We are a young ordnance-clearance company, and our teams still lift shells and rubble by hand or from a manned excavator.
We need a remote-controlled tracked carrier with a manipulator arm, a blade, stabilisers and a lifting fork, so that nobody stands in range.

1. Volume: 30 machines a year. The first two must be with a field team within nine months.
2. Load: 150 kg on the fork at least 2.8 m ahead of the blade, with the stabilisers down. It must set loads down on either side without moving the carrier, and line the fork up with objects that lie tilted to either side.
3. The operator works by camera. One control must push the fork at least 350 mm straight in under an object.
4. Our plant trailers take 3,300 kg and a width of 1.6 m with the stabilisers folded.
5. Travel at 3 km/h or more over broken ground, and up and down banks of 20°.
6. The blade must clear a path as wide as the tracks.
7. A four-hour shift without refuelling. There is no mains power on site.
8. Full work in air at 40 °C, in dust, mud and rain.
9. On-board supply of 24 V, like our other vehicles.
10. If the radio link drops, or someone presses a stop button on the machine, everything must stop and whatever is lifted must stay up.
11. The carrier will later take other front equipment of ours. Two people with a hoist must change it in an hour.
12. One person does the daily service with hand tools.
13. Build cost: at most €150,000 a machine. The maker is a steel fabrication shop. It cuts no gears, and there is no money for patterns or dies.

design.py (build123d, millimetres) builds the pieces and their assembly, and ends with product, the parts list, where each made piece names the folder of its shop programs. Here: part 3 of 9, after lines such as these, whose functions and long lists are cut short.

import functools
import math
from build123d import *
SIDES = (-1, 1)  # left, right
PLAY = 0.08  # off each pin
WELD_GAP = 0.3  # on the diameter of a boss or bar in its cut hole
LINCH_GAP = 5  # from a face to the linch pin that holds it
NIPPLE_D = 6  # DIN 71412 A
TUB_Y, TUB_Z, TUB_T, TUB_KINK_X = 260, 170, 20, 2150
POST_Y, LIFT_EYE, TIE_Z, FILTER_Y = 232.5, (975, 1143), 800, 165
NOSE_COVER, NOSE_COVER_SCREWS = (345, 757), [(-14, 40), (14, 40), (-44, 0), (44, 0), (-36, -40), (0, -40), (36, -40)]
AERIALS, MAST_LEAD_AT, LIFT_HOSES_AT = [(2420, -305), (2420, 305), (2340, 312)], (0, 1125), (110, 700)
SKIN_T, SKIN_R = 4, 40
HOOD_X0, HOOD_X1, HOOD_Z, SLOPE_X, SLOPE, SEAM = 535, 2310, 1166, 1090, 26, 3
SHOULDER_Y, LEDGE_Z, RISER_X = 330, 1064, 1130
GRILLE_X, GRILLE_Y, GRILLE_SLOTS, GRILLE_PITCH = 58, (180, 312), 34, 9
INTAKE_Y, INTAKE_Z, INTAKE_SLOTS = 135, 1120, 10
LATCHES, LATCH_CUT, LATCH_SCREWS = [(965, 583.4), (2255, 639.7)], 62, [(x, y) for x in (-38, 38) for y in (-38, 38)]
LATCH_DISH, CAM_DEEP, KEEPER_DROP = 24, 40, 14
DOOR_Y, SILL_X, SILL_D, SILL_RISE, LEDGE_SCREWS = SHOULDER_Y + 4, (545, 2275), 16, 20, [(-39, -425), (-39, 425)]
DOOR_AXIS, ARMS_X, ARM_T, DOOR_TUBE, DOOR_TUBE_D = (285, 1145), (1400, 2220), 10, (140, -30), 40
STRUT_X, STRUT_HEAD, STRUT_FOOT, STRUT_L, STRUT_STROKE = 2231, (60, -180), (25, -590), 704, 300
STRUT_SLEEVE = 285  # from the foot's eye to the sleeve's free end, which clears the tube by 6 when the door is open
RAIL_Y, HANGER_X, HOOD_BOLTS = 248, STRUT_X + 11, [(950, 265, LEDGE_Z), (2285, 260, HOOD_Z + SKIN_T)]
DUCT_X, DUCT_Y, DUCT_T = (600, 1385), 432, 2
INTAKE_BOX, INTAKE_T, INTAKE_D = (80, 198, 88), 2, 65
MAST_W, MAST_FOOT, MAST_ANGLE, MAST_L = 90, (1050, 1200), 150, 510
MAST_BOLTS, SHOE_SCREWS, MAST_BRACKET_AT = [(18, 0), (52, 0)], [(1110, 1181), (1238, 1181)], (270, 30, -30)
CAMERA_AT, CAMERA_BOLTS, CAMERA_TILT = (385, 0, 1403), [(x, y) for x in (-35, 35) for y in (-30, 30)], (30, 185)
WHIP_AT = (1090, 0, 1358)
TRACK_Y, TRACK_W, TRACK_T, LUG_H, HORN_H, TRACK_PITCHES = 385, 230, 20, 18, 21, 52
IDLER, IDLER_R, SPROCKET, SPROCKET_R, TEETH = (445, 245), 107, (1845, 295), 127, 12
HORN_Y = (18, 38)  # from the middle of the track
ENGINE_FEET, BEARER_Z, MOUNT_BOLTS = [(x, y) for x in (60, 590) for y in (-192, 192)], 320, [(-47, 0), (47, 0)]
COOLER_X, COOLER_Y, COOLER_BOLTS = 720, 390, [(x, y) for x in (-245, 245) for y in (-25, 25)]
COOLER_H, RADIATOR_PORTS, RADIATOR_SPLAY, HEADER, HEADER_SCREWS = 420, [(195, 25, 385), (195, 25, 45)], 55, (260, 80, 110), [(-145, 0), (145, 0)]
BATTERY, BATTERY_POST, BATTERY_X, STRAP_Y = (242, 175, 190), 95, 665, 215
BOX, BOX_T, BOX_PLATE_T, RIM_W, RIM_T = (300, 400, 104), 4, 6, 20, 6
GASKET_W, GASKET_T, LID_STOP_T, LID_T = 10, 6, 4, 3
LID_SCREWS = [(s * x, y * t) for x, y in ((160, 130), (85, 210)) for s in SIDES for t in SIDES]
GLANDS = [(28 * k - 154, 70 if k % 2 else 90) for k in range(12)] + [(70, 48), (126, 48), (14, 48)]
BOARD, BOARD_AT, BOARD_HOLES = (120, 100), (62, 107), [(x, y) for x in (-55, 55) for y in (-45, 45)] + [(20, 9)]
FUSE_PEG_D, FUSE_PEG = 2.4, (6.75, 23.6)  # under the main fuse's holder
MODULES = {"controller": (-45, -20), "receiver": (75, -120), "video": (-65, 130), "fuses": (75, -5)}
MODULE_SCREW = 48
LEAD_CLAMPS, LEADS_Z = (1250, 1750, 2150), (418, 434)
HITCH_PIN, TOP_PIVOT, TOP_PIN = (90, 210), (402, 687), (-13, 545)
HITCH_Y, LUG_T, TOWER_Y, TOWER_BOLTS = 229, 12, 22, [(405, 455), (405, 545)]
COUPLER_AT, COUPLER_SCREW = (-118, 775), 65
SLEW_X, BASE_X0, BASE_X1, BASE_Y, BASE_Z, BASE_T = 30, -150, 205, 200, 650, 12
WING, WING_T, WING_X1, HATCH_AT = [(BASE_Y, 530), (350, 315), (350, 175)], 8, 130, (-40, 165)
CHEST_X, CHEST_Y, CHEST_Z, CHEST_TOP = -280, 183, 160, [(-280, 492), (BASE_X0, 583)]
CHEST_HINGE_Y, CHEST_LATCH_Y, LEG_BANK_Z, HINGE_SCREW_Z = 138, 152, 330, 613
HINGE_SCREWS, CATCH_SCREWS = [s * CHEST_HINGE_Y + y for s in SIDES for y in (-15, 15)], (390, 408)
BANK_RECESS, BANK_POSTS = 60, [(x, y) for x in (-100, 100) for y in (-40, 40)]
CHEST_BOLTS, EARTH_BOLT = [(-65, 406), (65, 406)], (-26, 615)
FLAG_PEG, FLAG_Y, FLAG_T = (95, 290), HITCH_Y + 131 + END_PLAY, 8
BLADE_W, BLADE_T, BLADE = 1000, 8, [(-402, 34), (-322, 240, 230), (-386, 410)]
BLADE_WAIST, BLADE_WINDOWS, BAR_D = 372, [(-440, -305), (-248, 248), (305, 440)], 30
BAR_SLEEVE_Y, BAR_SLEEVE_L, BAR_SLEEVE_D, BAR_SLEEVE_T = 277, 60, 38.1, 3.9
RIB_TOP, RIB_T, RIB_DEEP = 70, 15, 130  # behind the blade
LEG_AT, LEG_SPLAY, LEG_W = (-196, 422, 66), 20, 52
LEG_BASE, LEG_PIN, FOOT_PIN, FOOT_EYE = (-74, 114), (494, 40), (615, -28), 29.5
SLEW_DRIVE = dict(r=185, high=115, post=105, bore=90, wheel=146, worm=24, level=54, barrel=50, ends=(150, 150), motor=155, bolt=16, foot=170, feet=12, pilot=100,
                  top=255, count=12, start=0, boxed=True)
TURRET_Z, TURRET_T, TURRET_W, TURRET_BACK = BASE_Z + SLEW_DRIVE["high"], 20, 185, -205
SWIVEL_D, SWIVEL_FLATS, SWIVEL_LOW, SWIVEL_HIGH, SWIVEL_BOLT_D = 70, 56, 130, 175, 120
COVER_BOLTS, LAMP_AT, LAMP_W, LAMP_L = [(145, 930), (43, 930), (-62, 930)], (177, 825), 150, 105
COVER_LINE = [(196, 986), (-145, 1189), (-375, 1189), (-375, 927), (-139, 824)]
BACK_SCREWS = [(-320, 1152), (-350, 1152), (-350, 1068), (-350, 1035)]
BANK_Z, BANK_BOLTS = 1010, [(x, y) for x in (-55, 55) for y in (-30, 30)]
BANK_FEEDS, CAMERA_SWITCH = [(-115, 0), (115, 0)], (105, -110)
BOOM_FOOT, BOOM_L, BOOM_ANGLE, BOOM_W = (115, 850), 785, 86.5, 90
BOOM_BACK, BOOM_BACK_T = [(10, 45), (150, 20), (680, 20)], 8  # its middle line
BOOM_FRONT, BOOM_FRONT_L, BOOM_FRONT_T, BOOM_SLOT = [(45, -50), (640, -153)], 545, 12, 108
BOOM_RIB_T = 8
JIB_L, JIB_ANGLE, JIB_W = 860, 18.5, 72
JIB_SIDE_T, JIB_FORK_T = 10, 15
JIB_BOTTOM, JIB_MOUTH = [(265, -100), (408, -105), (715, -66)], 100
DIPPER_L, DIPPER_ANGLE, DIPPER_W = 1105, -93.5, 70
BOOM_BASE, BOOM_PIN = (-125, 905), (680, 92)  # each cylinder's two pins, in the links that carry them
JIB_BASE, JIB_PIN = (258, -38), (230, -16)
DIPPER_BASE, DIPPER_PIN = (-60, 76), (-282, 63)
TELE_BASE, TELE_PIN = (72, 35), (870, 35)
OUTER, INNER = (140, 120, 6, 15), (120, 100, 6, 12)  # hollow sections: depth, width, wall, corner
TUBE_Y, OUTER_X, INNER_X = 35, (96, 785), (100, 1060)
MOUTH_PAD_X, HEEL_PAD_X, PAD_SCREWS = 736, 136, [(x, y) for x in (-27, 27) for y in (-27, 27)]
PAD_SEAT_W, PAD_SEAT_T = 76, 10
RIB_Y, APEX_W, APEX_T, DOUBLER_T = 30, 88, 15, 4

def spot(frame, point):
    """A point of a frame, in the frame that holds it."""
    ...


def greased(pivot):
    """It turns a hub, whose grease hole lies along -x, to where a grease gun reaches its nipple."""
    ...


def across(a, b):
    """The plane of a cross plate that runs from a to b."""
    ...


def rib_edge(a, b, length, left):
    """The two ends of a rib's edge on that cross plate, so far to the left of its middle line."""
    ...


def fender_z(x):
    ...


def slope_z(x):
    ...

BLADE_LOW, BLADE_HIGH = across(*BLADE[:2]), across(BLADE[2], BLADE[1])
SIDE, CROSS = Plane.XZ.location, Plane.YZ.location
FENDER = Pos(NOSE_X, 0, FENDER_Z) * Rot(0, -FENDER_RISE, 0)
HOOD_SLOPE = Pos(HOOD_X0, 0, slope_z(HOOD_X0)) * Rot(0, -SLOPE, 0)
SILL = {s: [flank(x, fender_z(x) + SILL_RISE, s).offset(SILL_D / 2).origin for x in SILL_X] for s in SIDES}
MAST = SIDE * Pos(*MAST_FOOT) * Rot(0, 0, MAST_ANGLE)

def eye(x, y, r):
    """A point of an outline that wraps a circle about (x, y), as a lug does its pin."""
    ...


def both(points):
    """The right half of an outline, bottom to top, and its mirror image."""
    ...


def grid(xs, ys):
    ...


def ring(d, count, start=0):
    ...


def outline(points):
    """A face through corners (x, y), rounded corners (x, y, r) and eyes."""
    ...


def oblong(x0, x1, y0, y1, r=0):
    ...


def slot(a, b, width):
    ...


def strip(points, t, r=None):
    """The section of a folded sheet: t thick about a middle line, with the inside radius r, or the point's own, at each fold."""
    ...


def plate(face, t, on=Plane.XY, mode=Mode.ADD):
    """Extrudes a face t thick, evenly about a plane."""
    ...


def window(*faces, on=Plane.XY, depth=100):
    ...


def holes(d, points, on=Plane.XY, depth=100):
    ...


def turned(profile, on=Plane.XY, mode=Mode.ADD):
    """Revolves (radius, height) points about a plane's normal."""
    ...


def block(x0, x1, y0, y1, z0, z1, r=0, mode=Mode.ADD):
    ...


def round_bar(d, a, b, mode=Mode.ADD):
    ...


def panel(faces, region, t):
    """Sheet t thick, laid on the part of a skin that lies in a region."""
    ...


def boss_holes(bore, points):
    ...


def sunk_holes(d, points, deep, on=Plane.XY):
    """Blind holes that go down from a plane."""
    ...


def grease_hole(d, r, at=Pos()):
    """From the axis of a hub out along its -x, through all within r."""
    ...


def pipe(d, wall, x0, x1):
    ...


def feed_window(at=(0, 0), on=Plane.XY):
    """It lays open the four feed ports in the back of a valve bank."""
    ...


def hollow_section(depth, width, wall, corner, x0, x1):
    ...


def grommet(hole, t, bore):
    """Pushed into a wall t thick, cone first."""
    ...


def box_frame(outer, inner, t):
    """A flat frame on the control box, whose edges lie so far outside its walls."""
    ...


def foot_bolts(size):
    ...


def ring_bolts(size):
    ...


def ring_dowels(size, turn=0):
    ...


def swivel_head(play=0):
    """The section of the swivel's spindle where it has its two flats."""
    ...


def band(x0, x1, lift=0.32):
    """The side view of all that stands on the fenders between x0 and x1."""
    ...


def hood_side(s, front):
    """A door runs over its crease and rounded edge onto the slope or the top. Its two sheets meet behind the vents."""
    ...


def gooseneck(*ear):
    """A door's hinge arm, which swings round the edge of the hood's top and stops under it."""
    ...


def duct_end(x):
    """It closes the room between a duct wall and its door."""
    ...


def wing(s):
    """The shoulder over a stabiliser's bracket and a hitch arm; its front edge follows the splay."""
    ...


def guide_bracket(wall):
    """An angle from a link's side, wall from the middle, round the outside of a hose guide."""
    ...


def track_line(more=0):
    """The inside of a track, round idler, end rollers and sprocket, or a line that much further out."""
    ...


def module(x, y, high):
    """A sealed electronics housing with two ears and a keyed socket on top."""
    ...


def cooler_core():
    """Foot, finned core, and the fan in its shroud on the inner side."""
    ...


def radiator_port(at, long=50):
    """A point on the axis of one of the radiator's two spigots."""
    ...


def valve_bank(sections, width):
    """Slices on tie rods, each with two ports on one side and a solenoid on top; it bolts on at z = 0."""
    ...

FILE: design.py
def make_box_plate():
    # Tapped before it is welded on the deck, so that no hole leads outside
    with BuildPart() as piece:
        plate(oblong(-128, 136, -172, 172, 8), BOX_PLATE_T, Plane.XY.offset(BOX_PLATE_T / 2))
        holes(4, [(x + s * MODULE_SCREW, y) for x, y in MODULES.values() for s in SIDES])
        holes(3, [(BOARD_AT[0] + x, BOARD_AT[1] + y) for x, y in BOARD_HOLES])
    return piece.part


def make_box_side():
    with BuildPart() as piece:
        plate(oblong(-BOX[0] / 2, BOX[0] / 2, 0, BOX[2]), BOX_T, Plane.XZ)
    return piece.part


def make_box_end():
    with BuildPart() as piece:
        y = BOX[1] / 2 - BOX_T
        plate(oblong(-y, y, 0, BOX[2]), BOX_T, Plane.YZ)
    return piece.part


def make_box_gland_plate():
    with BuildPart() as piece:
        add(make_box_end())
        holes(16.4, GLANDS, Plane.YZ)
    return piece.part


def make_box_rim():
    # It carries the gasket; the lid's screws lie outside it
    with BuildPart() as piece:
        box_frame(RIM_W, -GASKET_W, RIM_T)
        holes(5, LID_SCREWS)
    return piece.part


def make_lid_stop():
    # The lid is screwed down on it, with the gasket squeezed by a third
    with BuildPart() as piece:
        box_frame(RIM_W - 2, 2, LID_STOP_T)
        holes(5.5, LID_SCREWS)
    return piece.part


def make_lid_gasket():
    with BuildPart() as piece:
        box_frame(0, -GASKET_W, GASKET_T)
    return piece.part


def make_cable_gland():
    # Body, seals and dome nut as one solid, drawn before the seal closes on its cable
    with BuildPart() as piece:
        turned([(0, -10), (8, -10), (8, 0), (9.5, 0), (9.5, 19), (7, 23), (0, 23)])
        for z in (3, 13):
            plate(ring(21.9, 6), 6, Plane.XY.offset(z))
        holes(10.2, [(0, 0)])
    return piece.part


def make_gland_nut():
    with BuildPart() as piece:
        plate(ring(25.4, 6), 5, Plane.XY.offset(-2.5))
        holes(16, [(0, 0)])
    return piece.part


def make_machine_controller():
    return module(80, 150, 42)


def make_radio_receiver():
    return module(80, 90, 40)


def make_video_transmitter():
    return module(80, 70, 30)


def make_camera_switch():
    # It gathers the video of the arm's three cameras, and feeds them and the lamps
    return module(80, 70, 30)


def make_lead_clamp():
    # Weld plate, two shells and cover as one solid, on a wall at y = 0
    with BuildPart() as piece:
        block(-15, 15, -18, 0, LEADS_Z[0] - 13, LEADS_Z[1] + 13, 2)
        holes(10.2, [(-9, z) for z in LEADS_Z], Plane.YZ)
    return piece.part


def make_fuse_box():
    return module(80, 90, 36)


def make_standoff():
    with BuildPart() as piece:
        plate(ring(6.4, 6), 10, Plane.XY.offset(5))
        round_bar(3, (0, 0, -4), (0, 0, 0))
        sunk_holes(3, [(0, 0)], 7, Plane.XY.offset(10))
    return piece.part


def make_stop_relay_board():
    with BuildPart() as piece:
        block(-BOARD[0] / 2, BOARD[0] / 2, -BOARD[1] / 2, BOARD[1] / 2, 0, 1.6)
        holes(3.2, BOARD_HOLES)
        holes(FUSE_PEG_D, [FUSE_PEG])
    return piece.part


# ---------------------------------------------------------------- Hood and mast
def make_hood_top():
    with BuildPart() as piece:
        plate(oblong(SLOPE_X, HOOD_X1, -SHOULDER_Y, SHOULDER_Y), SKIN_T, Plane.XY.offset(HOOD_Z + SKIN_T / 2))
        x, y, z = HOOD_BOLTS[1]
        holes(11, [(x, s * y) for s in SIDES], Plane.XY.offset(z))
    return piece.part


def make_hood_slope():
    """Slope, ledge and riser, with the two grilles, slots for the lifting posts and the engine's air inlet."""
    with BuildPart() as piece:
        slope = Plane(HOOD_SLOPE)
        foot, ledge = slope.offset(SKIN_T / 2).origin, LEDGE_Z - SKIN_T / 2
        plate(strip([(foot.X, foot.Z), (foot.X + (ledge - foot.Z) / math.tan(math.radians(SLOPE)), ledge), (RISER_X, ledge), (RISER_X, HOOD_Z)], SKIN_T), 2 * SHOULDER_Y, Plane.XZ)
        window(*[slot((x, s * GRILLE_Y[0]), (x, s * GRILLE_Y[1]), 5) for s in SIDES for x in range(GRILLE_X, GRILLE_X + GRILLE_SLOTS * GRILLE_PITCH, GRILLE_PITCH)], on=slope, depth=20)
        window(*[oblong(LIFT_EYE[0] - 68, LIFT_EYE[0] + 68, s * POST_Y - 10, s * POST_Y + 10, 3) for s in SIDES], on=Plane.XY.offset(LEDGE_Z), depth=20)
        bars = [INTAKE_Y + 18 * (k - (INTAKE_SLOTS - 1) / 2) for k in range(INTAKE_SLOTS)]
        window(*[slot((y, INTAKE_Z - 12), (y, INTAKE_Z + 26), 14) for y in bars], on=Plane.YZ.offset(RISER_X), depth=20)
        holes(36, [MAST_LEAD_AT], Plane.YZ.offset(RISER_X), 20)
        x, y, z = HOOD_BOLTS[0]
        holes(11, [(x, s * y) for s in SIDES], Plane.XY.offset(z), 20)
    return piece.part


def make_intake_box():
    # Behind the riser's slots; it shuts the warm air of the bay out of the engine's intake
    (deep, wide, high), x = INTAKE_BOX, RISER_X + SKIN_T / 2
    a, b, back = INTAKE_Y - (wide - INTAKE_T) / 2, INTAKE_Y + (wide - INTAKE_T) / 2, x + deep - INTAKE_T / 2
    with BuildPart() as piece:
        plate(strip([(x, a), (back, a), (back, b), (x, b)], INTAKE_T), high, Plane.XY.offset(HOOD_Z - high / 2))
        holes(INTAKE_D + WELD_GAP, [(INTAKE_Y, INTAKE_Z)], Plane.YZ.offset(back), 20)
    return piece.part


def make_intake_floor():
    # Rain runs out through its hole
    deep, wide, _ = INTAKE_BOX
    with BuildPart() as piece:
        plate([(0, -wide / 2), (deep, -wide / 2, 6), (deep, wide / 2, 6), (0, wide / 2)], INTAKE_T, Plane.XY.offset(-INTAKE_T / 2))
        holes(6, [(12, 0)])
    return piece.part


def make_intake_stub():
    # The hose to the air cleaner is clipped on it
    with BuildPart() as piece:
        pipe(INTAKE_D, INTAKE_T, -10, 40)
    return piece.part


def make_recess_cheek():
    """It closes the recess under the mast, beside a door."""
    with BuildPart() as piece:
        x = RISER_X - SKIN_T / 2
        plate([(SLOPE_X - (HOOD_Z - LEDGE_Z) / math.tan(math.radians(SLOPE)), LEDGE_Z), (x, LEDGE_Z, 2 * SKIN_T), (x, HOOD_Z), (SLOPE_X, HOOD_Z)], SKIN_T, Plane.XZ)
    return piece.part


def make_hood_rail():
    # It stiffens the top along a door's hinges
    with BuildPart() as piece:
        plate(oblong(RISER_X + SKIN_T / 2, HANGER_X + 8, HOOD_Z - 60, HOOD_Z), 8, Plane.XZ)
    return piece.part


def make_door_lug():
    # It takes the thread of a door's hinge screw
    with BuildPart() as piece:
        top, back = HOOD_Z - DOOR_AXIS[1], RAIL_Y - DOOR_AXIS[0]
        plate([(back, top), (back, top - 60), eye(0, 0, 20), (20, top)], ARM_T)
        holes(10, [(0, 0)])
    return piece.part


def make_strut_hanger():
    # It carries a gas strut's foot, and stands on the fender
    with BuildPart() as piece:
        top, back, foot = HOOD_Z - DOOR_AXIS[1], RAIL_Y - DOOR_AXIS[0], fender_z(HANGER_X + ARM_T / 2) - DOOR_AXIS[1]
        plate([(back, top), (back, foot), (5, foot), (5, foot - 10, 3), (25, foot - 10, 3), (25, foot), (40, foot), (40, -575, 10), (-5, -565, 15), (-13, top)], ARM_T)
        holes(6, [STRUT_FOOT])
    return piece.part


def make_mast_cleat():
    # The mast's foot is screwed to two of these
    with BuildPart() as piece:
        plate(oblong(SHOE_SCREWS[0][0] - 15, SHOE_SCREWS[1][0] + 15, HOOD_Z + SKIN_T, HOOD_Z + SKIN_T + 22, 2), 12, Plane.XZ)
        holes(6, SHOE_SCREWS, Plane.XZ)
    return piece.part


def make_hood_rear_left():
    return hood_side(-1, False)


def make_hood_front_left():
    return hood_side(-1, True)


def make_hood_rear_right():
    return hood_side(1, False)


def make_hood_front_right():
    return hood_side(1, True)


def make_door_sill():
    """The bar along a door's lower edge, by which it is lifted."""
    with BuildPart() as piece:
        round_bar(SILL_D, (0, 0, 0), (round((SILL[1][1] - SILL[1][0]).length), 0, 0))
    return piece.part


def make_door_arm():
    # The front one of a door's two
    with BuildPart() as piece:
        gooseneck((70, -84, 60))
    return piece.part


def make_strut_arm():
    # The rear one, with an ear for the gas strut
    with BuildPart() as piece:
        gooseneck((44, -84, 15), eye(*STRUT_HEAD, 16))
        holes(6, [STRUT_HEAD])
    return piece.part


def make_door_tube():
    # It takes the strut's lift to the front arm
    with BuildPart() as piece:
        pipe(DOOR_TUBE_D, 3, ARMS_X[0] - ARM_T / 2, ARMS_X[1] + ARM_T / 2)
    return piece.part


def make_duct_wall():
    # With its two ends it boxes in all vents of a door, so that the fan draws only outside air
    with BuildPart() as piece:
        x0, x1 = DUCT_X[0] - DUCT_T / 2, DUCT_X[1] + DUCT_T / 2
        plate([*band(x0, x1, SEAM)[:2], (x1, HOOD_Z - 0.2), (SLOPE_X, HOOD_Z - 0.2), (x0, slope_z(x0) - 0.3)], DUCT_T, Plane.XZ)
        window(oblong(COOLER_X - 205, COOLER_X + 205, -20, 405, 5), on=Plane(FENDER * SIDE))
    return piece.part


def make_duct_front():
    return duct_end(DUCT_X[0])


def make_duct_back():
    return duct_end(DUCT_X[1])


def make_duct_seal():
    # Stuck on the duct wall, and drawn 3 mm into the cooler's frame
    with BuildPart() as piece:
        plate(oblong(-220, 220, 7, 420, 5), 10, Plane.XZ.offset(DUCT_Y - COOLER_Y - 5))
        window(oblong(-205, 205, -20, 405, 5), on=Plane.XZ, depth=200)
    return piece.part


def make_strut_tube():
    # About the eye on its door
    with BuildPart() as piece:
        end = STRUT_L - STRUT_STROKE - 27
        turned([(0, 24), (11, 24), (11, end), (5.05, end), (5.05, end - 10), (9, end - 10), (9, 30), (0, 30)], Plane.YZ)
        plate([eye(0, 0, 8), (25, -5), (25, 5)], 10)
        holes(8.1, [(0, 0)])
    return piece.part


def make_strut_rod():
    # With its piston and lock-open sleeve as one solid, about the eye on the hanger. The sleeve runs over the tube, and tips behind its end when the door is open
    with BuildPart() as piece:
        piston = -STRUT_STROKE - 37
        turned([(0, piston - 10), (8.95, piston - 10), (8.95, piston), (5, piston), (5, -20), (0, -20)], Plane.YZ)
        turned([(4, -26.5), (12, -26.5), (12, -STRUT_SLEEVE), (13.5, -STRUT_SLEEVE), (13.5, -24), (4, -24)], Plane.YZ)
        plate([eye(0, 0, 8), (-24, -5), (-24, 5)], 10)
        holes(8.1, [(0, 0)])
    return piece.part


def make_mast_foot():
    with BuildPart() as piece:
        top = HOOD_Z + SKIN_T
        plate([(SLOPE_X, top), (1525, top), (1530, 1195, 10), (1500, 1222, 30), (1135, WHIP_AT[2] + 2, 40), (1045, WHIP_AT[2] + 2, 6), (1062, 1266, 20), eye(*spot(SIDE.inverse() * MAST, MAST_BOLTS[1])[:2], 24), (1035, top, 20)], 8, Plane.XZ)
        holes(9, [spot(SIDE.inverse() * MAST, p)[:2] for p in MAST_BOLTS], Plane.XZ)
        holes(6.6, SHOE_SCREWS, Plane.XZ)
    return piece.part


def make_mast_roof():
    with BuildPart() as piece:
        plate(strip([(1052, WHIP_AT[2] - 3), (1134, WHIP_AT[2] - 3), (1498, 1217)], 6), MAST_W, Plane.XZ)
        holes(8.5, [WHIP_AT[:2]], Plane.XY.offset(WHIP_AT[2]), 20)
    return piece.part


def make_mast_tube():
    with BuildPart() as piece:
        hollow_section(60, MAST_W, 5, 8, 0, MAST_L)
        holes(9, MAST_BOLTS)
    return piece.part


def make_mast_doubler():
    # It takes the threads of the mast bolts
    with BuildPart() as piece:
        plate(oblong(2, 70, -20, 20, 4), 10)
        holes(8, MAST_BOLTS)
    return piece.part


def make_mast_bracket():
    """The lug under the mast's head."""
    with BuildPart() as piece:
        plate([(0, 0), (90, 0), (80, 24, 5), (10, 24, 5)], 6)
        holes(6.6, [(22, 13), (68, 13)])
    return piece.part


def make_mast_cheek():
    with BuildPart() as piece:
        z = CAMERA_AT[2]
        plate([(470, z), (630, z), (700, 1432, 10), (615, 1488, 25), (565, 1482, 30), (470, 1442, 8)], 4, Plane.XZ)
    return piece.part


def make_camera_shelf():
    with BuildPart() as piece:
        plate([(-70, -62, 25), (80, -62, 10), (100, -55), (215, -55), (215, 55), (100, 55), (80, 62, 10), (-70, 62, 25)], 8, Plane.XY.offset(-4))
        holes(6.6, CAMERA_BOLTS)
    return piece.part


def make_camera_base():
    with BuildPart() as piece:
        turned([(0, 0), (64, 0), (64, 14), (58, 18), (58, 56), (64, 60), (64, 76), (20, 76), (20, 84), (26, 84), (26, 92), (0, 92)])
        sunk_holes(6, CAMERA_BOLTS, 12, Plane.XY.offset(12))
    return piece.part


def make_camera_yoke():
    with BuildPart() as piece:
        x, z = CAMERA_TILT
        turned([(20.05, 77), (62, 77), (62, 104), (0, 104), (0, 92.05), (26.05, 92.05), (26.05, 83.95), (20.05, 83.95)])
        block(-10, 115, -90, 90, 104, 122, 10)
        for s in SIDES:
            plate([(-10, 115), (115, 115, 5), (122, 185, 20), eye(x, z, 48)], 18, Plane.XZ.offset(s * 81))
            holes(20.1, [CAMERA_TILT], Plane.XZ.offset(s * 78), 12)
            round_bar(76, (x, s * 90, z), (x, s * 94, z))
    return piece.part


def make_camera_head():
    with BuildPart() as piece:
        x, z = CAMERA_TILT
        plate([(-90, z - 40, 8), eye(x, z, 44), (-105, z + 40, 4)], 143.6, Plane.XZ)
        block(-125, -40, -71.8, 71.8, z + 38, z + 44, 8)
        window(oblong(-58, 58, z - 28, z + 28, 8), on=Plane.YZ.offset(-110), depth=44)
        round_bar(20, (x, -83.8, z), (x, 83.8, z))
    return piece.part


# ---------------------------------------------------------------- Carrier, put together
def make_wall_grommet():
    return grommet(48, TUB_T, 40)


def make_top_link():
    # Turnbuckle, lock nut and both balls as one solid
    with BuildPart() as piece:
        long = math.dist(TOP_PIVOT, TOP_PIN)
        turned([(0, 18), (13, 18), (13, 75), (17, 75), (17, 95), (21, 125), (21, long - 125), (17, long - 95), (17, long - 75), (13, long - 75), (13, long - 18), (0, long - 18)], Plane.YZ)
        plate([eye(0, 0, 22), eye(0, 55, 7)], 7, Plane.YZ.offset(68))
        for x in (0, long):
            round_bar(50, (x, 0, -11), (x, 0, 11))
            round_bar(32, (x, 0, -15.5), (x, 0, 15.5))
        holes(25, [(0, 0), (long, 0)])
    return piece.part


def make_top_link_pin():
    with BuildPart() as piece:
        r, half = (25 - PLAY) / 2, TOWER_Y + LUG_T / 2
        turned([(0, -half - 8), (17, -half - 8), (17, -half), (r, -half), (r, half + 13), (r - 3, half + 18), (0, half + 18)])
        holes(6.5, [(0, half + LINCH_GAP)], Plane.XZ)
    return piece.part


def make_multi_coupler():
    """Its two elbows lead the hoses down."""
    with BuildPart() as piece:
        block(-73, 73, -28, 28, 0, 10, 8)
        block(-50, 50, -28, 28, 10, 75, 8)
        for x in (-28, 28):
            block(x - 17, x + 17, -28, 17, 75, 100, 3)
        holes(9, [(s * COUPLER_SCREW, 0) for s in SIDES])
    return piece.part


def make_coupler_lever():
    """It draws the two halves together."""
    with BuildPart() as piece:
        plate([eye(0, 48, 20), eye(38, 70, 10)], 8, Plane.YZ.offset(54))
        round_bar(14, (-30, 38, 70), (52, 38, 70))
    return piece.part


def make_washer_m16():
    with BuildPart() as piece:
        turned([(8.5, 0), (15, 0), (15, 3), (8.5, 3)])
    return piece.part


def make_rubber_track():
    """Staggered lugs outside; inside, a pair of horns on each forged link and a pocket between the links."""
    with BuildPart() as piece:
        plate(track_line(TRACK_T), TRACK_W)
        window(track_line(), depth=2 * TRACK_W)
        middle = track_line(TRACK_T / 2).outer_wire()
        start = middle.param_at_point((SPROCKET[0] + SPROCKET_R + TRACK_T / 2, SPROCKET[1]))
        # each half pitch: x along the track, y inward
        places = [Plane(middle @ (t := (start + k / TRACK_PITCHES / 2) % 1), x_dir=middle % t, z_dir=(0, 0, 1)).location for k in range(2 * TRACK_PITCHES)]
        lugs = [at * (Plane.XZ.offset(5) * outline([(-22, s * 22), (16, s * 22), (34, s * TRACK_W / 2), (-10, s * TRACK_W / 2)])) for k, at in enumerate(places) for s in [1 - k % 2 * 2]]
        add([Solid.extrude(lug, -at.y_axis.direction * (TRACK_T / 2 + LUG_H)) for lug, at in zip(lugs, places)])
        plate(track_line(TRACK_T + LUG_H), 2 * TRACK_W, mode=Mode.INTERSECT)
        horn = outline([(-15, 5), (15, 5), (8, TRACK_T / 2 + HORN_H), (-8, TRACK_T / 2 + HORN_H)])
        extrude([at * Pos(0, 0, z) * horn for at in places[1::2] for z in (-HORN_Y[1], HORN_Y[0])], HORN_Y[1] - HORN_Y[0], dir=(0, 0, 1))
        window(*[at * oblong(-22, 22, -14, 16) for at in places[::2]], depth=28)
    return piece.part


def make_engine_mount():
    with BuildPart() as piece:
        turned([(0, 0), (32, 0), (32, 4), (27, 20), (32, 36), (32, 40), (0, 40)])
        plate([eye(*MOUNT_BOLTS[0], 12), (0, -33, 30), eye(*MOUNT_BOLTS[1], 12), (0, 33, 30)], 4, Plane.XY.offset(2))
        holes(9, MOUNT_BOLTS)
        sunk_holes(10, [(0, 0)], 12, Plane.XY.offset(40))
    return piece.part


def make_valve_bank():
    return valve_bank(3, 150)


def make_oil_filter():
    with BuildPart() as piece:
        block(-48, 48, 15, 70, 0, 100, 6)
        round_bar(94, (0, 15, 52), (0, -185, 52))
        sunk_holes(8, [(-22, 40), (22, 40)], 18, Plane.XY.offset(18))
    return piece.part


def make_cooler():
    # The oil cooler, behind the right door's vents
    with BuildPart() as piece:
        cooler_core()
        for x in (-195, 195):
            round_bar(36, (x, 0, COOLER_H), (x, 0, COOLER_H + 25))
        round_bar(26, (150, 0, COOLER_H), (150, 0, COOLER_H + 15))
    return piece.part

def make_radiator():
    # Behind the left door's vents. The coolant comes in at the top and leaves at the foot; air leaves by the nipple on top
    with BuildPart() as piece:
        cooler_core()
        for at in RADIATOR_PORTS:
            round_bar(32, radiator_port(at, -5), radiator_port(at))
        round_bar(8, (-195, 0, COOLER_H), (-195, 0, COOLER_H + 15))
        sunk_holes(8, HEADER_SCREWS, 14, Plane.XY.offset(COOLER_H))
    return piece.part


def make_header_tank():
    # It stands on the radiator, above the engine and every hose, and is filled with the left door open. Tank and cap as one solid
    long, wide, high = HEADER
    with BuildPart() as piece:
        block(-long / 2, long / 2, -35, wide - 35, 0, high, 12)
        plate(slot(*HEADER_SCREWS, 26), 6, Plane.XY.offset(3))
        holes(9, HEADER_SCREWS)
        turned([(0, high), (20, high), (20, high + 12), (30, high + 12), (30, high + 22), (26, high + 26), (0, high + 26)], Plane.XY.shift_origin((80, 5, 0)))
        round_bar(8, (-long / 2 - 12, 20, high - 20), (-long / 2, 20, high - 20))
        round_bar(13, (100, wide - 35, 14), (100, wide - 15, 14))
    return piece.part


def make_battery():
    with BuildPart() as piece:
        x, y, z = BATTERY
        block(-x / 2, x / 2, -y / 2, y / 2, 0, z, 6)
        for s in SIDES:
            round_bar(20, (s * BATTERY_POST, 0, z), (s * BATTERY_POST, 0, z + 18))
    return piece.part


def make_battery_fuse():
    with BuildPart() as piece:
        plate([eye(0, 0, 16), eye(-42, 0, 12)], 10, Plane.XY.offset(7))
        block(-53, -31, -11, 11, 12, 30, 2)
        holes(20, [(0, 0)])
    return piece.part


def make_battery_strap():
    with BuildPart() as piece:
        plate(oblong(-20, 20, -STRAP_Y - 18, STRAP_Y + 18, 5), 8, Plane.XY.offset(4))
        holes(11, [(0, s * STRAP_Y) for s in SIDES])
    return piece.part


def make_box_lid():
    with BuildPart() as piece:
        x, y = BOX[0] / 2 + RIM_W, BOX[1] / 2 + RIM_W
        plate(oblong(-x, x, -y, y, 20), LID_T, Plane.XY.offset(LID_T / 2))
        holes(5.5, LID_SCREWS)
    return piece.part


def make_isolator():
    # Its key is drawn in, as part of it
    with BuildPart() as piece:
        turned([(0, -48), (26, -48), (26, -SKIN_T), (11, -SKIN_T), (11, 12), (0, 12)])
        block(-10, 10, -2.5, 2.5, 12, 40, 2)
        for s in SIDES:
            round_bar(10, (s * 13, 0, -62), (s * 13, 0, -48))
    return piece.part


def make_panel_nut():
    with BuildPart() as piece:
        plate(ring(32, 6), 6, Plane.XY.offset(-3))
        holes(22, [(0, 0)])
    return piece.part


def make_aerial():
    with BuildPart() as piece:
        turned([(0, -15), (4, -15), (4, 0), (16, 0), (16, 18), (8, 26), (8, 130), (6.5, 134), (6.5, 325), (0, 330)])
    return piece.part


def make_nose_cover():
    with BuildPart() as piece:
        plate(oblong(-53, 53, -51, 51, 8), 4)
        holes(4.5, NOSE_COVER_SCREWS)
    return piece.part


def make_hood_grommet():
    return grommet(36, SKIN_T, 28)


def make_hood_latch():
    """The dish, with the neck in which the spindle turns."""
    with BuildPart() as piece:
        half = LATCH_CUT / 2 - 0.3
        block(-47, 47, -47, 47, 0, 4, 14)
        block(-half, half, -half, half, -LATCH_DISH, 0, 8)
        round_bar(20, (0, 0, 0.2 - CAM_DEEP), (0, 0, -LATCH_DISH))
        block(-25, 25, -26, 26, -14, 4, 8, Mode.SUBTRACT)
        holes(12.1, [(0, 0)])
        holes(4.5, LATCH_SCREWS)
    return piece.part


def make_latch_cam():
    """Handle, spindle and cam; a quarter turn swings the cam clear of its keeper."""
    with BuildPart() as piece:
        block(-6, 6, -23, 23, -13.9, 3, 4)
        round_bar(20, (0, 0, -13.9), (0, 0, 4))
        round_bar(12, (0, 0, -CAM_DEEP), (0, 0, -13.9))
        plate(slot((0, 0), (0, -30), 20), 4, Plane.XY.offset(-CAM_DEEP - 2))
    return piece.part


def make_whip_aerial():
    with BuildPart() as piece:
        turned([(0, -17), (4, -17), (4, 0), (9, 0), (9, 10), (3, 16), (3, 178), (0, 180)])
    return piece.part


# ---------------------------------------------------------------- Base, blade and stabilisers
def make_base_top():
    """The slew drive stands in it with its pilot and bolts on; the swivel hangs under its middle."""
    with BuildPart() as piece:
        plate(oblong(BASE_X0, BASE_X1, -BASE_Y, BASE_Y, 6), 20, Plane.XY.offset(-10))
        holes(17.5, [(SLEW_X + x, y) for x, y in foot_bolts(SLEW_DRIVE)])
        holes(SLEW_DRIVE["pilot"], [(SLEW_X, 0)])
        holes(8, [(SLEW_X + x, y) for x, y in ring(SWIVEL_BOLT_D, 4, 45)])
    return piece.part


def make_base_front():
    # The chest bank reaches through its window from behind
    with BuildPart() as piece:
        plate(oblong(BASE_T - BASE_Y, BASE_Y - BASE_T, 150, BASE_Z - 20), BASE_T, Plane.YZ)
        window(oblong(-84, 84, LEG_BANK_Z - 62, 480, 15), on=Plane.YZ)
        holes(6, [*[(y, HINGE_SCREW_Z) for y in HINGE_SCREWS], EARTH_BOLT], Plane.YZ)
    return piece.part


def make_bank_post():
    # Four of these set the chest bank back, so that its coils can be plugged and drawn off inside the chest
    long = BANK_RECESS - BASE_T
    with BuildPart() as piece:
        turned([(0, long), (11, long), (11, 0), (4, 0), (4, 22), (0, 24.4)])
    return piece.part


def make_bank_seat():
    # The chest bank is bolted to it, and comes out with it
    with BuildPart() as piece:
        plate(oblong(-115, 115, -55, 55, 10), 8, Plane.XY.offset(-4))
        holes(9, BANK_BOLTS + BANK_POSTS)
        feed_window()
    return piece.part


def make_base_back():
    # Open for the hoses from the multi coupler
    with BuildPart() as piece:
        plate(oblong(BASE_T - BASE_Y, BASE_Y - BASE_T, 150, BASE_Z - 20), BASE_T, Plane.YZ)
        window(oblong(-140, 140, 260, 570, 50), on=Plane.YZ)
    return piece.part


def make_chest_floor():
    with BuildPart() as piece:
        plate(oblong(CHEST_X - 10, BASE_X0, BASE_T - BASE_Y, BASE_Y - BASE_T), 10, Plane.XY.offset(CHEST_Z - 5))
    return piece.part


def make_chest():
    """The box over the valve bank for legs and slew."""
    with BuildPart() as piece:
        y, x = CHEST_Y - 2, CHEST_X + 2
        extrude(Plane.XY.offset(CHEST_Z) * strip([(BASE_X0, -y), (x, -y), (x, y), (BASE_X0, y)], 4), 430, dir=(0, 0, 1))
        window([(CHEST_X - 5, 484), (CHEST_X + 20, 484), (CHEST_X + 20, 506), CHEST_TOP[1], (BASE_X0 + 5, CHEST_TOP[1][1]), (BASE_X0 + 5, 600), (CHEST_X - 5, 600)], on=Plane.XZ, depth=400)
        holes(4, grid((-CHEST_LATCH_Y, CHEST_LATCH_Y), CATCH_SCREWS), Plane.YZ.offset(CHEST_X), 20)
        holes(6, CHEST_BOLTS, Plane.YZ.offset(CHEST_X), 20)  # for the bolts of two hose clips, which aren't drawn
    return piece.part


def make_base_side():
    """Its front is the rib behind the blade."""
    with BuildPart() as piece:
        top = BASE_Z - 20
        plate([(BASE_X1, 150), (BASE_X1, top), (BASE_X0, top), (-196, 545, 30), (-196, 345, 30), (-358, 335), BLADE[1], (-388, RIB_TOP), (-170, RIB_TOP, 40), (-40, 150, 40)], BASE_T)
        window(strip([BLADE[0], BLADE[1][:2], BLADE[2]], 2 * BLADE_T, BLADE[1][2] - BLADE_T))
        boss_holes(25, [HITCH_PIN, TOP_PIN])
        window(slot((-118, 300), (-118, 345), 36), slot((-112, 590), (-96, 590), 24))
    return piece.part


def make_blade():
    """Rolled to a hollow, with a waist at each end and three windows at the top."""
    with BuildPart() as piece:
        with BuildPart(mode=Mode.PRIVATE) as form:
            plate([*BLADE, (-600, BLADE[2][1]), (-600, BLADE[0][1])], BLADE_W + 20, Plane.XZ)
        face = [f for f in form.faces() if f.normal_at().X > 0.5]
        half = BLADE_W / 2
        panel(face, Solid.extrude(Plane.YZ * outline(both([(half, 0), (half, 86), (BLADE_WAIST, 222), (BLADE_WAIST + 10, 268), (half, 380), (half, 450)])), (-700, 0, 0)), BLADE_T)
        seats = [oblong(-10, (BAR_SLEEVE_D - BAR_D) / 2, y - BAR_SLEEVE_L / 2 - 0.5, y + BAR_SLEEVE_L / 2 + 0.5) for y in (-BAR_SLEEVE_Y, BAR_SLEEVE_Y)]
        window(*[oblong(12, 54, a, b, 6) for a, b in BLADE_WINDOWS], *seats, on=Plane(SIDE * BLADE_HIGH.location), depth=30)
    return piece.part


def make_cutting_edge():
    with BuildPart() as piece:
        plate(oblong(-30, 40, -BLADE_W / 2, BLADE_W / 2), 12, Plane.XY.offset(6))
    return piece.part


def make_blade_bar():
    with BuildPart() as piece:
        round_bar(BAR_D, (-BLADE_W / 2, 0, 0), (BLADE_W / 2, 0, 0))
    return piece.part


def make_bar_sleeve():
    """It thickens the bar over a post between two windows."""
    with BuildPart() as piece:
        pipe(BAR_SLEEVE_D, BAR_SLEEVE_T, -BAR_SLEEVE_L / 2, BAR_SLEEVE_L / 2)
    return piece.part


def make_blade_rib():
    # It lies under both base sides, and carries a push on the blade's corner back to them
    (x0, z0), (x1, z1, _) = BLADE[:2]
    front = x0 + ((RIB_TOP - z0) * (x1 - x0) + BLADE_T * math.dist((x0, z0), (x1, z1))) / (z1 - z0)
    with BuildPart() as piece:
        plate(both([(BLADE_W / 2 - 5, front), (BLADE_W / 2 - 5, front + 20, 8), (BASE_Y + 20, front + RIB_DEEP, 60)]), RIB_T, Plane.YX.offset(RIB_T / 2 - RIB_TOP))
    return piece.part


def make_leg_bracket_rear():
    # It carries a stabiliser and its cylinder
    with BuildPart() as piece:
        plate([(-255.8, 84), eye(0, 0, 42), eye(*LEG_BASE, 45), (-105, 215, 10), (-125, 270), (-255.8, 445)], BASE_T)
        boss_holes(30, [(0, 0)])
        boss_holes(35, [LEG_BASE])
    return piece.part


def make_leg_bracket_front():
    with BuildPart() as piece:
        plate([(-212.1, 30), eye(0, 0, 42), (-44, 255, 15), (-204, 470), (-212.1, 470)], BASE_T)
        boss_holes(30, [(0, 0)])
        boss_holes(35, [LEG_BASE])
    return piece.part


def make_wing_left():
    return wing(-1)


def make_wing_doubler():
    with BuildPart() as piece:
        plate([(-75, 195, 12), eye(*HITCH_PIN, 33), (-75, 270, 12)], 6)
        boss_holes(25, [HITCH_PIN])
    return piece.part


def make_flag_peg():
    """A pin's flag lies over it, behind a linch pin."""
    with BuildPart() as piece:
        linch = FLAG_Y + FLAG_T + LINCH_GAP - WING[2][0] - WING_T / 2
        round_bar(25, (0, 0, 0), (0, 0, round(linch + 12)))
        holes(6.5, [(0, linch)], Plane.XZ)
    return piece.part


def make_pin_flag():
    """The handle of a lower hitch pin."""
    with BuildPart() as piece:
        plate([eye(*HITCH_PIN, 26), eye(150, 250, 22), eye(*FLAG_PEG, 22)], FLAG_T)
        holes(11, [HITCH_PIN])
        holes(26, [FLAG_PEG])
    return piece.part


def make_leg_rest():
    """A folded leg can be strapped against it."""
    with BuildPart() as piece:
        round_bar(BAR_D, (-32, 0, 0), (32, 0, 0))
    return piece.part


def make_top_link_lug():
    with BuildPart() as piece:
        plate([(-110, 472.6), (70, 472.6), (60, 500, 30), eye(*TOP_PIN, 30), (-100, 505, 20)], LUG_T)
        holes(25, [TOP_PIN])
    return piece.part


def make_wing_right():
    return wing(1)


def make_leg_bottom():
    # It ends on the foot's lug, and steadies it sideways
    with BuildPart() as piece:
        plate(strip([(50, -22), (585.7, -2)], 8), 2 * LEG_W - 16)
    return piece.part


def make_leg_side():
    with BuildPart() as piece:
        plate([eye(0, 0, 37), (585, -8), (655, 6, 6), (655, 32, 10), (622, 82, 15), (300, 146, 10), (75, 25, 40)], 8)
        boss_holes(30, [(0, 0)])
        boss_holes(35, [LEG_PIN])
    return piece.part


def make_leg_top():
    with BuildPart() as piece:
        plate(strip([(302, 142), (620, 78.8), (658, 21)], 6), 2 * LEG_W - 16)
    return piece.part


def make_foot_lug():
    with BuildPart() as piece:
        plate([(586, 1), eye(*FOOT_PIN, FOOT_EYE), (640, 42.5), (615, 75), (586, 82.4)], 15)
        boss_holes(28, [FOOT_PIN])
        grease_hole(NIPPLE_D, FOOT_EYE, Pos(*FOOT_PIN) * greased("foot"))
    return piece.part


def make_foot_plate():
    """A skid with both ends turned up."""
    with BuildPart() as piece:
        z = 4 - LEG_AT[2] - FOOT_PIN[1]
        plate(strip([(-125, z + 18), (-75, z), (75, z), (125, z + 18)], 8), 150)
    return piece.part


def make_foot_ear():
    with BuildPart() as piece:
        z = 8 - LEG_AT[2] - FOOT_PIN[1]
        plate([(-62, z), (62, z), eye(0, 0, 24)], 10)
        holes(25, [(0, 0)])
    return piece.part


# ---------------------------------------------------------------- Turret
def make_turret_plate():
    with BuildPart() as piece:
        w = TURRET_W + 5
        plate([(TURRET_BACK, -w), (260, -w, 8), (260, -110, 8), (175, -95, 15), (175, 95, 15), (260, 110, 8), (260, w, 8), (TURRET_BACK, w)], TURRET_T, Plane.XY.offset(TURRET_T / 2))
        holes(17.5, ring_bolts(SLEW_DRIVE))
        holes(10, ring_dowels(SLEW_DRIVE, -90))
        window(swivel_head(1))  # it turns the swivel's spindle by its flats
    return piece.part


def make_turret_lug():
    # For the base of the boom cylinder; the bank plate ties its back to the turret's sides
    with BuildPart() as piece:
        z = TURRET_Z + TURRET_T
        plate([(TURRET_BACK + 8, z), (-55, z), eye(*BOOM_BASE, 38), (TURRET_BACK + 8, 895)], 15)
        holes(35, [BOOM_BASE])
    return piece.part


def make_turret_side():
    with BuildPart() as piece:
        z = TURRET_Z + TURRET_T
        plate([(TURRET_BACK, z), (175, z), (175, 948, 10), (-120, 948, 20), (TURRET_BACK, 870)], 15)
        boss_holes(40, [BOOM_FOOT])
        holes(8, COVER_BOLTS)
        holes(22, [BOOM_BASE])
    return piece.part


def make_bank_plate():
    # It carries the turret bank, whose two feed hoses come through it, and the camera switch
    with BuildPart() as piece:
        plate(oblong(15 - TURRET_W, TURRET_W - 15, TURRET_Z + TURRET_T - BANK_Z, 50), 8, Plane.XY.offset(-4))
        holes(9, BANK_BOLTS)
        holes(40, BANK_FEEDS)
        holes(4, [(CAMERA_SWITCH[0] + s * MODULE_SCREW, CAMERA_SWITCH[1]) for s in SIDES])
    return piece.part


def make_lamp_hood():
    with BuildPart() as piece:
        hollow_section(80, 80, 3, 5, 0, LAMP_L)
        holes(6.6, [(LAMP_L - 60, 0)], Plane.XZ.offset(-40), 20)
    return piece.part


def make_cover_shell():
    with BuildPart() as piece:
        (x0, z0), (x1, z1), (x2, _), *_ = COVER_LINE
        plate(strip([(0, z1 - 3 + x1 * (z1 - z0) / (x0 - x1)), (x1, z1 - 3), (x2 + 1, z1 - 3)], 4), 2 * TURRET_W)
        window(oblong(-205, 50, -72, 72, 30), on=Plane.XZ.offset(-1140), depth=140)
    return piece.part


def make_cover_floor():
    with BuildPart() as piece:
        plate(oblong(3, 165, -TURRET_W, TURRET_W), 4, Plane.XY.offset(-5))
    return piece.part


def make_cover_side():
    with BuildPart() as piece:
        plate([*[(*p, 8) for p in COVER_LINE], (-118, 841, 8), (-83, 911, 10), (195, 914, 8)], 4)
        holes(9, COVER_BOLTS)
        holes(6.6, BACK_SCREWS)
    return piece.part


def make_cover_back():
    with BuildPart() as piece:
        (x, top), (_, low), w = *COVER_LINE[2:4], TURRET_W - 3
        plate(strip([(x + 70, -w), (x + 4, -w), (x + 4, w), (x + 70, w)], 6, 10), top - low - 18, Plane.XZ.offset(-(top + low) / 2 - 3))
        window([(x + 20, low), (x + 80, low), (x + 80, low + 40), (x + 20, low + 40)], depth=400)
        holes(6, BACK_SCREWS, depth=400)
    return piece.part


# ---------------------------------------------------------------- Boom
def make_boom_back():
    # With a window for the hoses of the jib cylinder
    with BuildPart() as piece:
        plate(strip(BOOM_BACK, BOOM_BACK_T), 2 * BOOM_W - 20)
        window(slot((320, 0), (400, 0), 70), on=Plane.XZ)
    return piece.part


def make_boom_front():
    """The jib cylinder stands out through its slot."""
    with BuildPart() as piece:
        plate(oblong(0, BOOM_FRONT_L, 10 - BOOM_W, BOOM_W - 10), BOOM_FRONT_T)
        window(slot((255, 0), (700, 0), BOOM_SLOT))
    return piece.part


def make_boom_side():
    with BuildPart() as piece:
        plate([eye(0, 0, 52), (640, -162, 25), eye(BOOM_L, 0, 50), (560, 26, 100), (150, 26, 200)], 10)
        boss_holes(40, [(0, 0), (BOOM_L, 0)])
        boss_holes(40, [JIB_BASE])
    return piece.part


def make_boom_saddle():
    # It leads the pull of the lugs into the sides
    with BuildPart() as piece:
        plate(oblong(490, 680, 10 - BOOM_W, BOOM_W - 10), 12, Plane.XZ.offset(-30))
    return piece.part


def make_boom_rib():
    # One on each side of the slot closes a box with side, back and front, and carries the inner end of the jib cylinder's boss
    with BuildPart() as piece:
        foot, fold, head = BOOM_BACK
        front = rib_edge(*BOOM_FRONT, BOOM_FRONT_L, BOOM_FRONT_T / 2)
        slope = rib_edge(fold, foot, math.dist(fold, foot), BOOM_BACK_T / 2)
        back = rib_edge(head, fold, math.dist(head, fold), BOOM_BACK_T / 2)
        plate([eye(0, 0, 42), *front, *back, *slope], BOOM_RIB_T)
        boss_holes(40, [(0, 0), JIB_BASE])
    return piece.part


def make_boom_lug():
    # For the rod of the boom cylinder
    with BuildPart() as piece:
        plate([(520, 36), (678, 36), eye(*BOOM_PIN, 36)], 20)
        holes(35, [BOOM_PIN])
    return piece.part


def make_boom_doubler():
    with BuildPart() as piece:
        plate([eye(455, -30, 8), eye(620, -105, 25), eye(670, -62, 22)], 4)
    return piece.part


def make_pin_doubler():
    """A pointed plate round each boss of the jib cylinder's two pins."""
    with BuildPart() as piece:
        plate([eye(0, 0, 46), eye(125, 0, 6)], DOUBLER_T)
        boss_holes(40, [(0, 0)])
    return piece.part


def make_boom_guide_bracket():
    return guide_bracket(BOOM_W)


# ---------------------------------------------------------------- Jib
def make_jib_top():
    with BuildPart() as piece:
        plate(strip([(190, 39), (715, 58)], 6), 2 * (JIB_W - JIB_SIDE_T))
    return piece.part


def make_jib_bottom():
    """The jib cylinder comes in through its round mouth."""
    with BuildPart() as piece:
        plate(strip(JIB_BOTTOM, 6), 2 * (JIB_W - JIB_SIDE_T))
        holes(JIB_MOUTH, [(0, 0)], across(*JIB_BOTTOM[:2]))
    return piece.part


def make_jib_end():
    # It closes the box behind the fork
    with BuildPart() as piece:
        plate(strip([(705, -63.8), (705, 54.4)], 6), 2 * (JIB_W - JIB_SIDE_T))
    return piece.part


def make_jib_rib():
    # Two of these carry the inner ends of the cylinders' long bosses, and tie them to the knee and the box
    with BuildPart() as piece:
        plate([(-26, 47, 5), eye(*DIPPER_BASE, 33), eye(-74, 66, 30), eye(0, 0, 52), (JIB_PIN[0], -64), (JIB_PIN[0] + 50, -64), (290, -97.8), (376, -100.8), (376, 42.6), (190, 35.9)], 12)
        boss_holes(40, [(0, 0), JIB_PIN])
        boss_holes(30, [DIPPER_BASE])
    return piece.part


def make_jib_bulkhead():
    # The ribs end on it
    with BuildPart() as piece:
        plate(oblong(-100.8, 42.6, JIB_SIDE_T - JIB_W, JIB_W - JIB_SIDE_T), 8, Plane.YZ.offset(380))
    return piece.part


def make_jib_side():
    with BuildPart() as piece:
        plate([eye(*DIPPER_BASE, 42), eye(0, 0, 52), (253, -106, 300), (408, -111, 300), (720, -72, 10), (720, 64, 10), (200, 45, 150), (52, 95, 100)], JIB_SIDE_T)
        boss_holes(40, [(0, 0)])
        boss_holes(40, [JIB_PIN])
        boss_holes(30, [DIPPER_BASE])
    return piece.part


def make_jib_doubler():
    with BuildPart() as piece:
        plate([eye(0, 0, 46), eye(120, -28, 32)], 6)
        boss_holes(40, [(0, 0)])
    return piece.part


def make_jib_fork():
    with BuildPart() as piece:
        plate([eye(510, -30, 6), (715, -67, 100), eye(JIB_L, 0, 50), (720, 59, 100), eye(480, 8, 6), (640, -2, 12)], JIB_FORK_T)
        boss_holes(40, [(JIB_L, 0)])
    return piece.part


def make_jib_guide_bracket():
    return guide_bracket(JIB_W)


def make_elbow_guide_bracket():
    return guide_bracket(JIB_W + DOUBLER_T)


# ---------------------------------------------------------------- Dipper and its slide
def make_dipper_tube():
    with BuildPart() as piece:
        hollow_section(*OUTER, *OUTER_X)
        for on in (Plane.XY, Plane.XZ):
            holes(49, [(MOUTH_PAD_X, 0)], on, 200)
            holes(9, [(MOUTH_PAD_X + x, y) for x, y in PAD_SCREWS], on, 200)
    return piece.part


def make_pad_seat():
    # It spreads a slide pad's load into the tube, and takes the cover's threads
    with BuildPart() as piece:
        half = PAD_SEAT_W / 2
        plate(oblong(-half, half, -half, half, 6), PAD_SEAT_T, Plane.XY.offset(PAD_SEAT_T / 2))
        holes(48.4, [(0, 0)])
        holes(8, PAD_SCREWS)
    return piece.part


def make_dipper_head():
    with BuildPart() as piece:
        plate([eye(*DIPPER_PIN, 38), eye(0, 0, 55), (310, -36, 10), (310, 90, 20), (OUTER_X[0], 105), (-115, 146, 60)], 10)
        window([(-242, 44, 8), (-130, 26, 10), (-130, 110, 10), (-242, 82, 8)])
        boss_holes(40, [(0, 0)])
        boss_holes(30, [DIPPER_PIN])
        boss_holes(25, [TELE_BASE])
    return piece.part


def make_apex_doubler():
    """It thickens a head plate round the dipper cylinder's pin, down to the brow."""
    with BuildPart() as piece:
        plate(make_dipper_head().faces().sort_by(Axis.Z)[0].moved(Pos(0, 0, 5)), APEX_T)
        split(bisect_by=Plane.YZ.offset(-160), keep=Keep.BOTTOM)
    return piece.part


def make_dipper_brow():
    with BuildPart() as piece:
        plate(strip([(OUTER_X[0] - 2, 98), (-110, 138), (-150, 128)], 8), 2 * DIPPER_W - 20)
    return piece.part
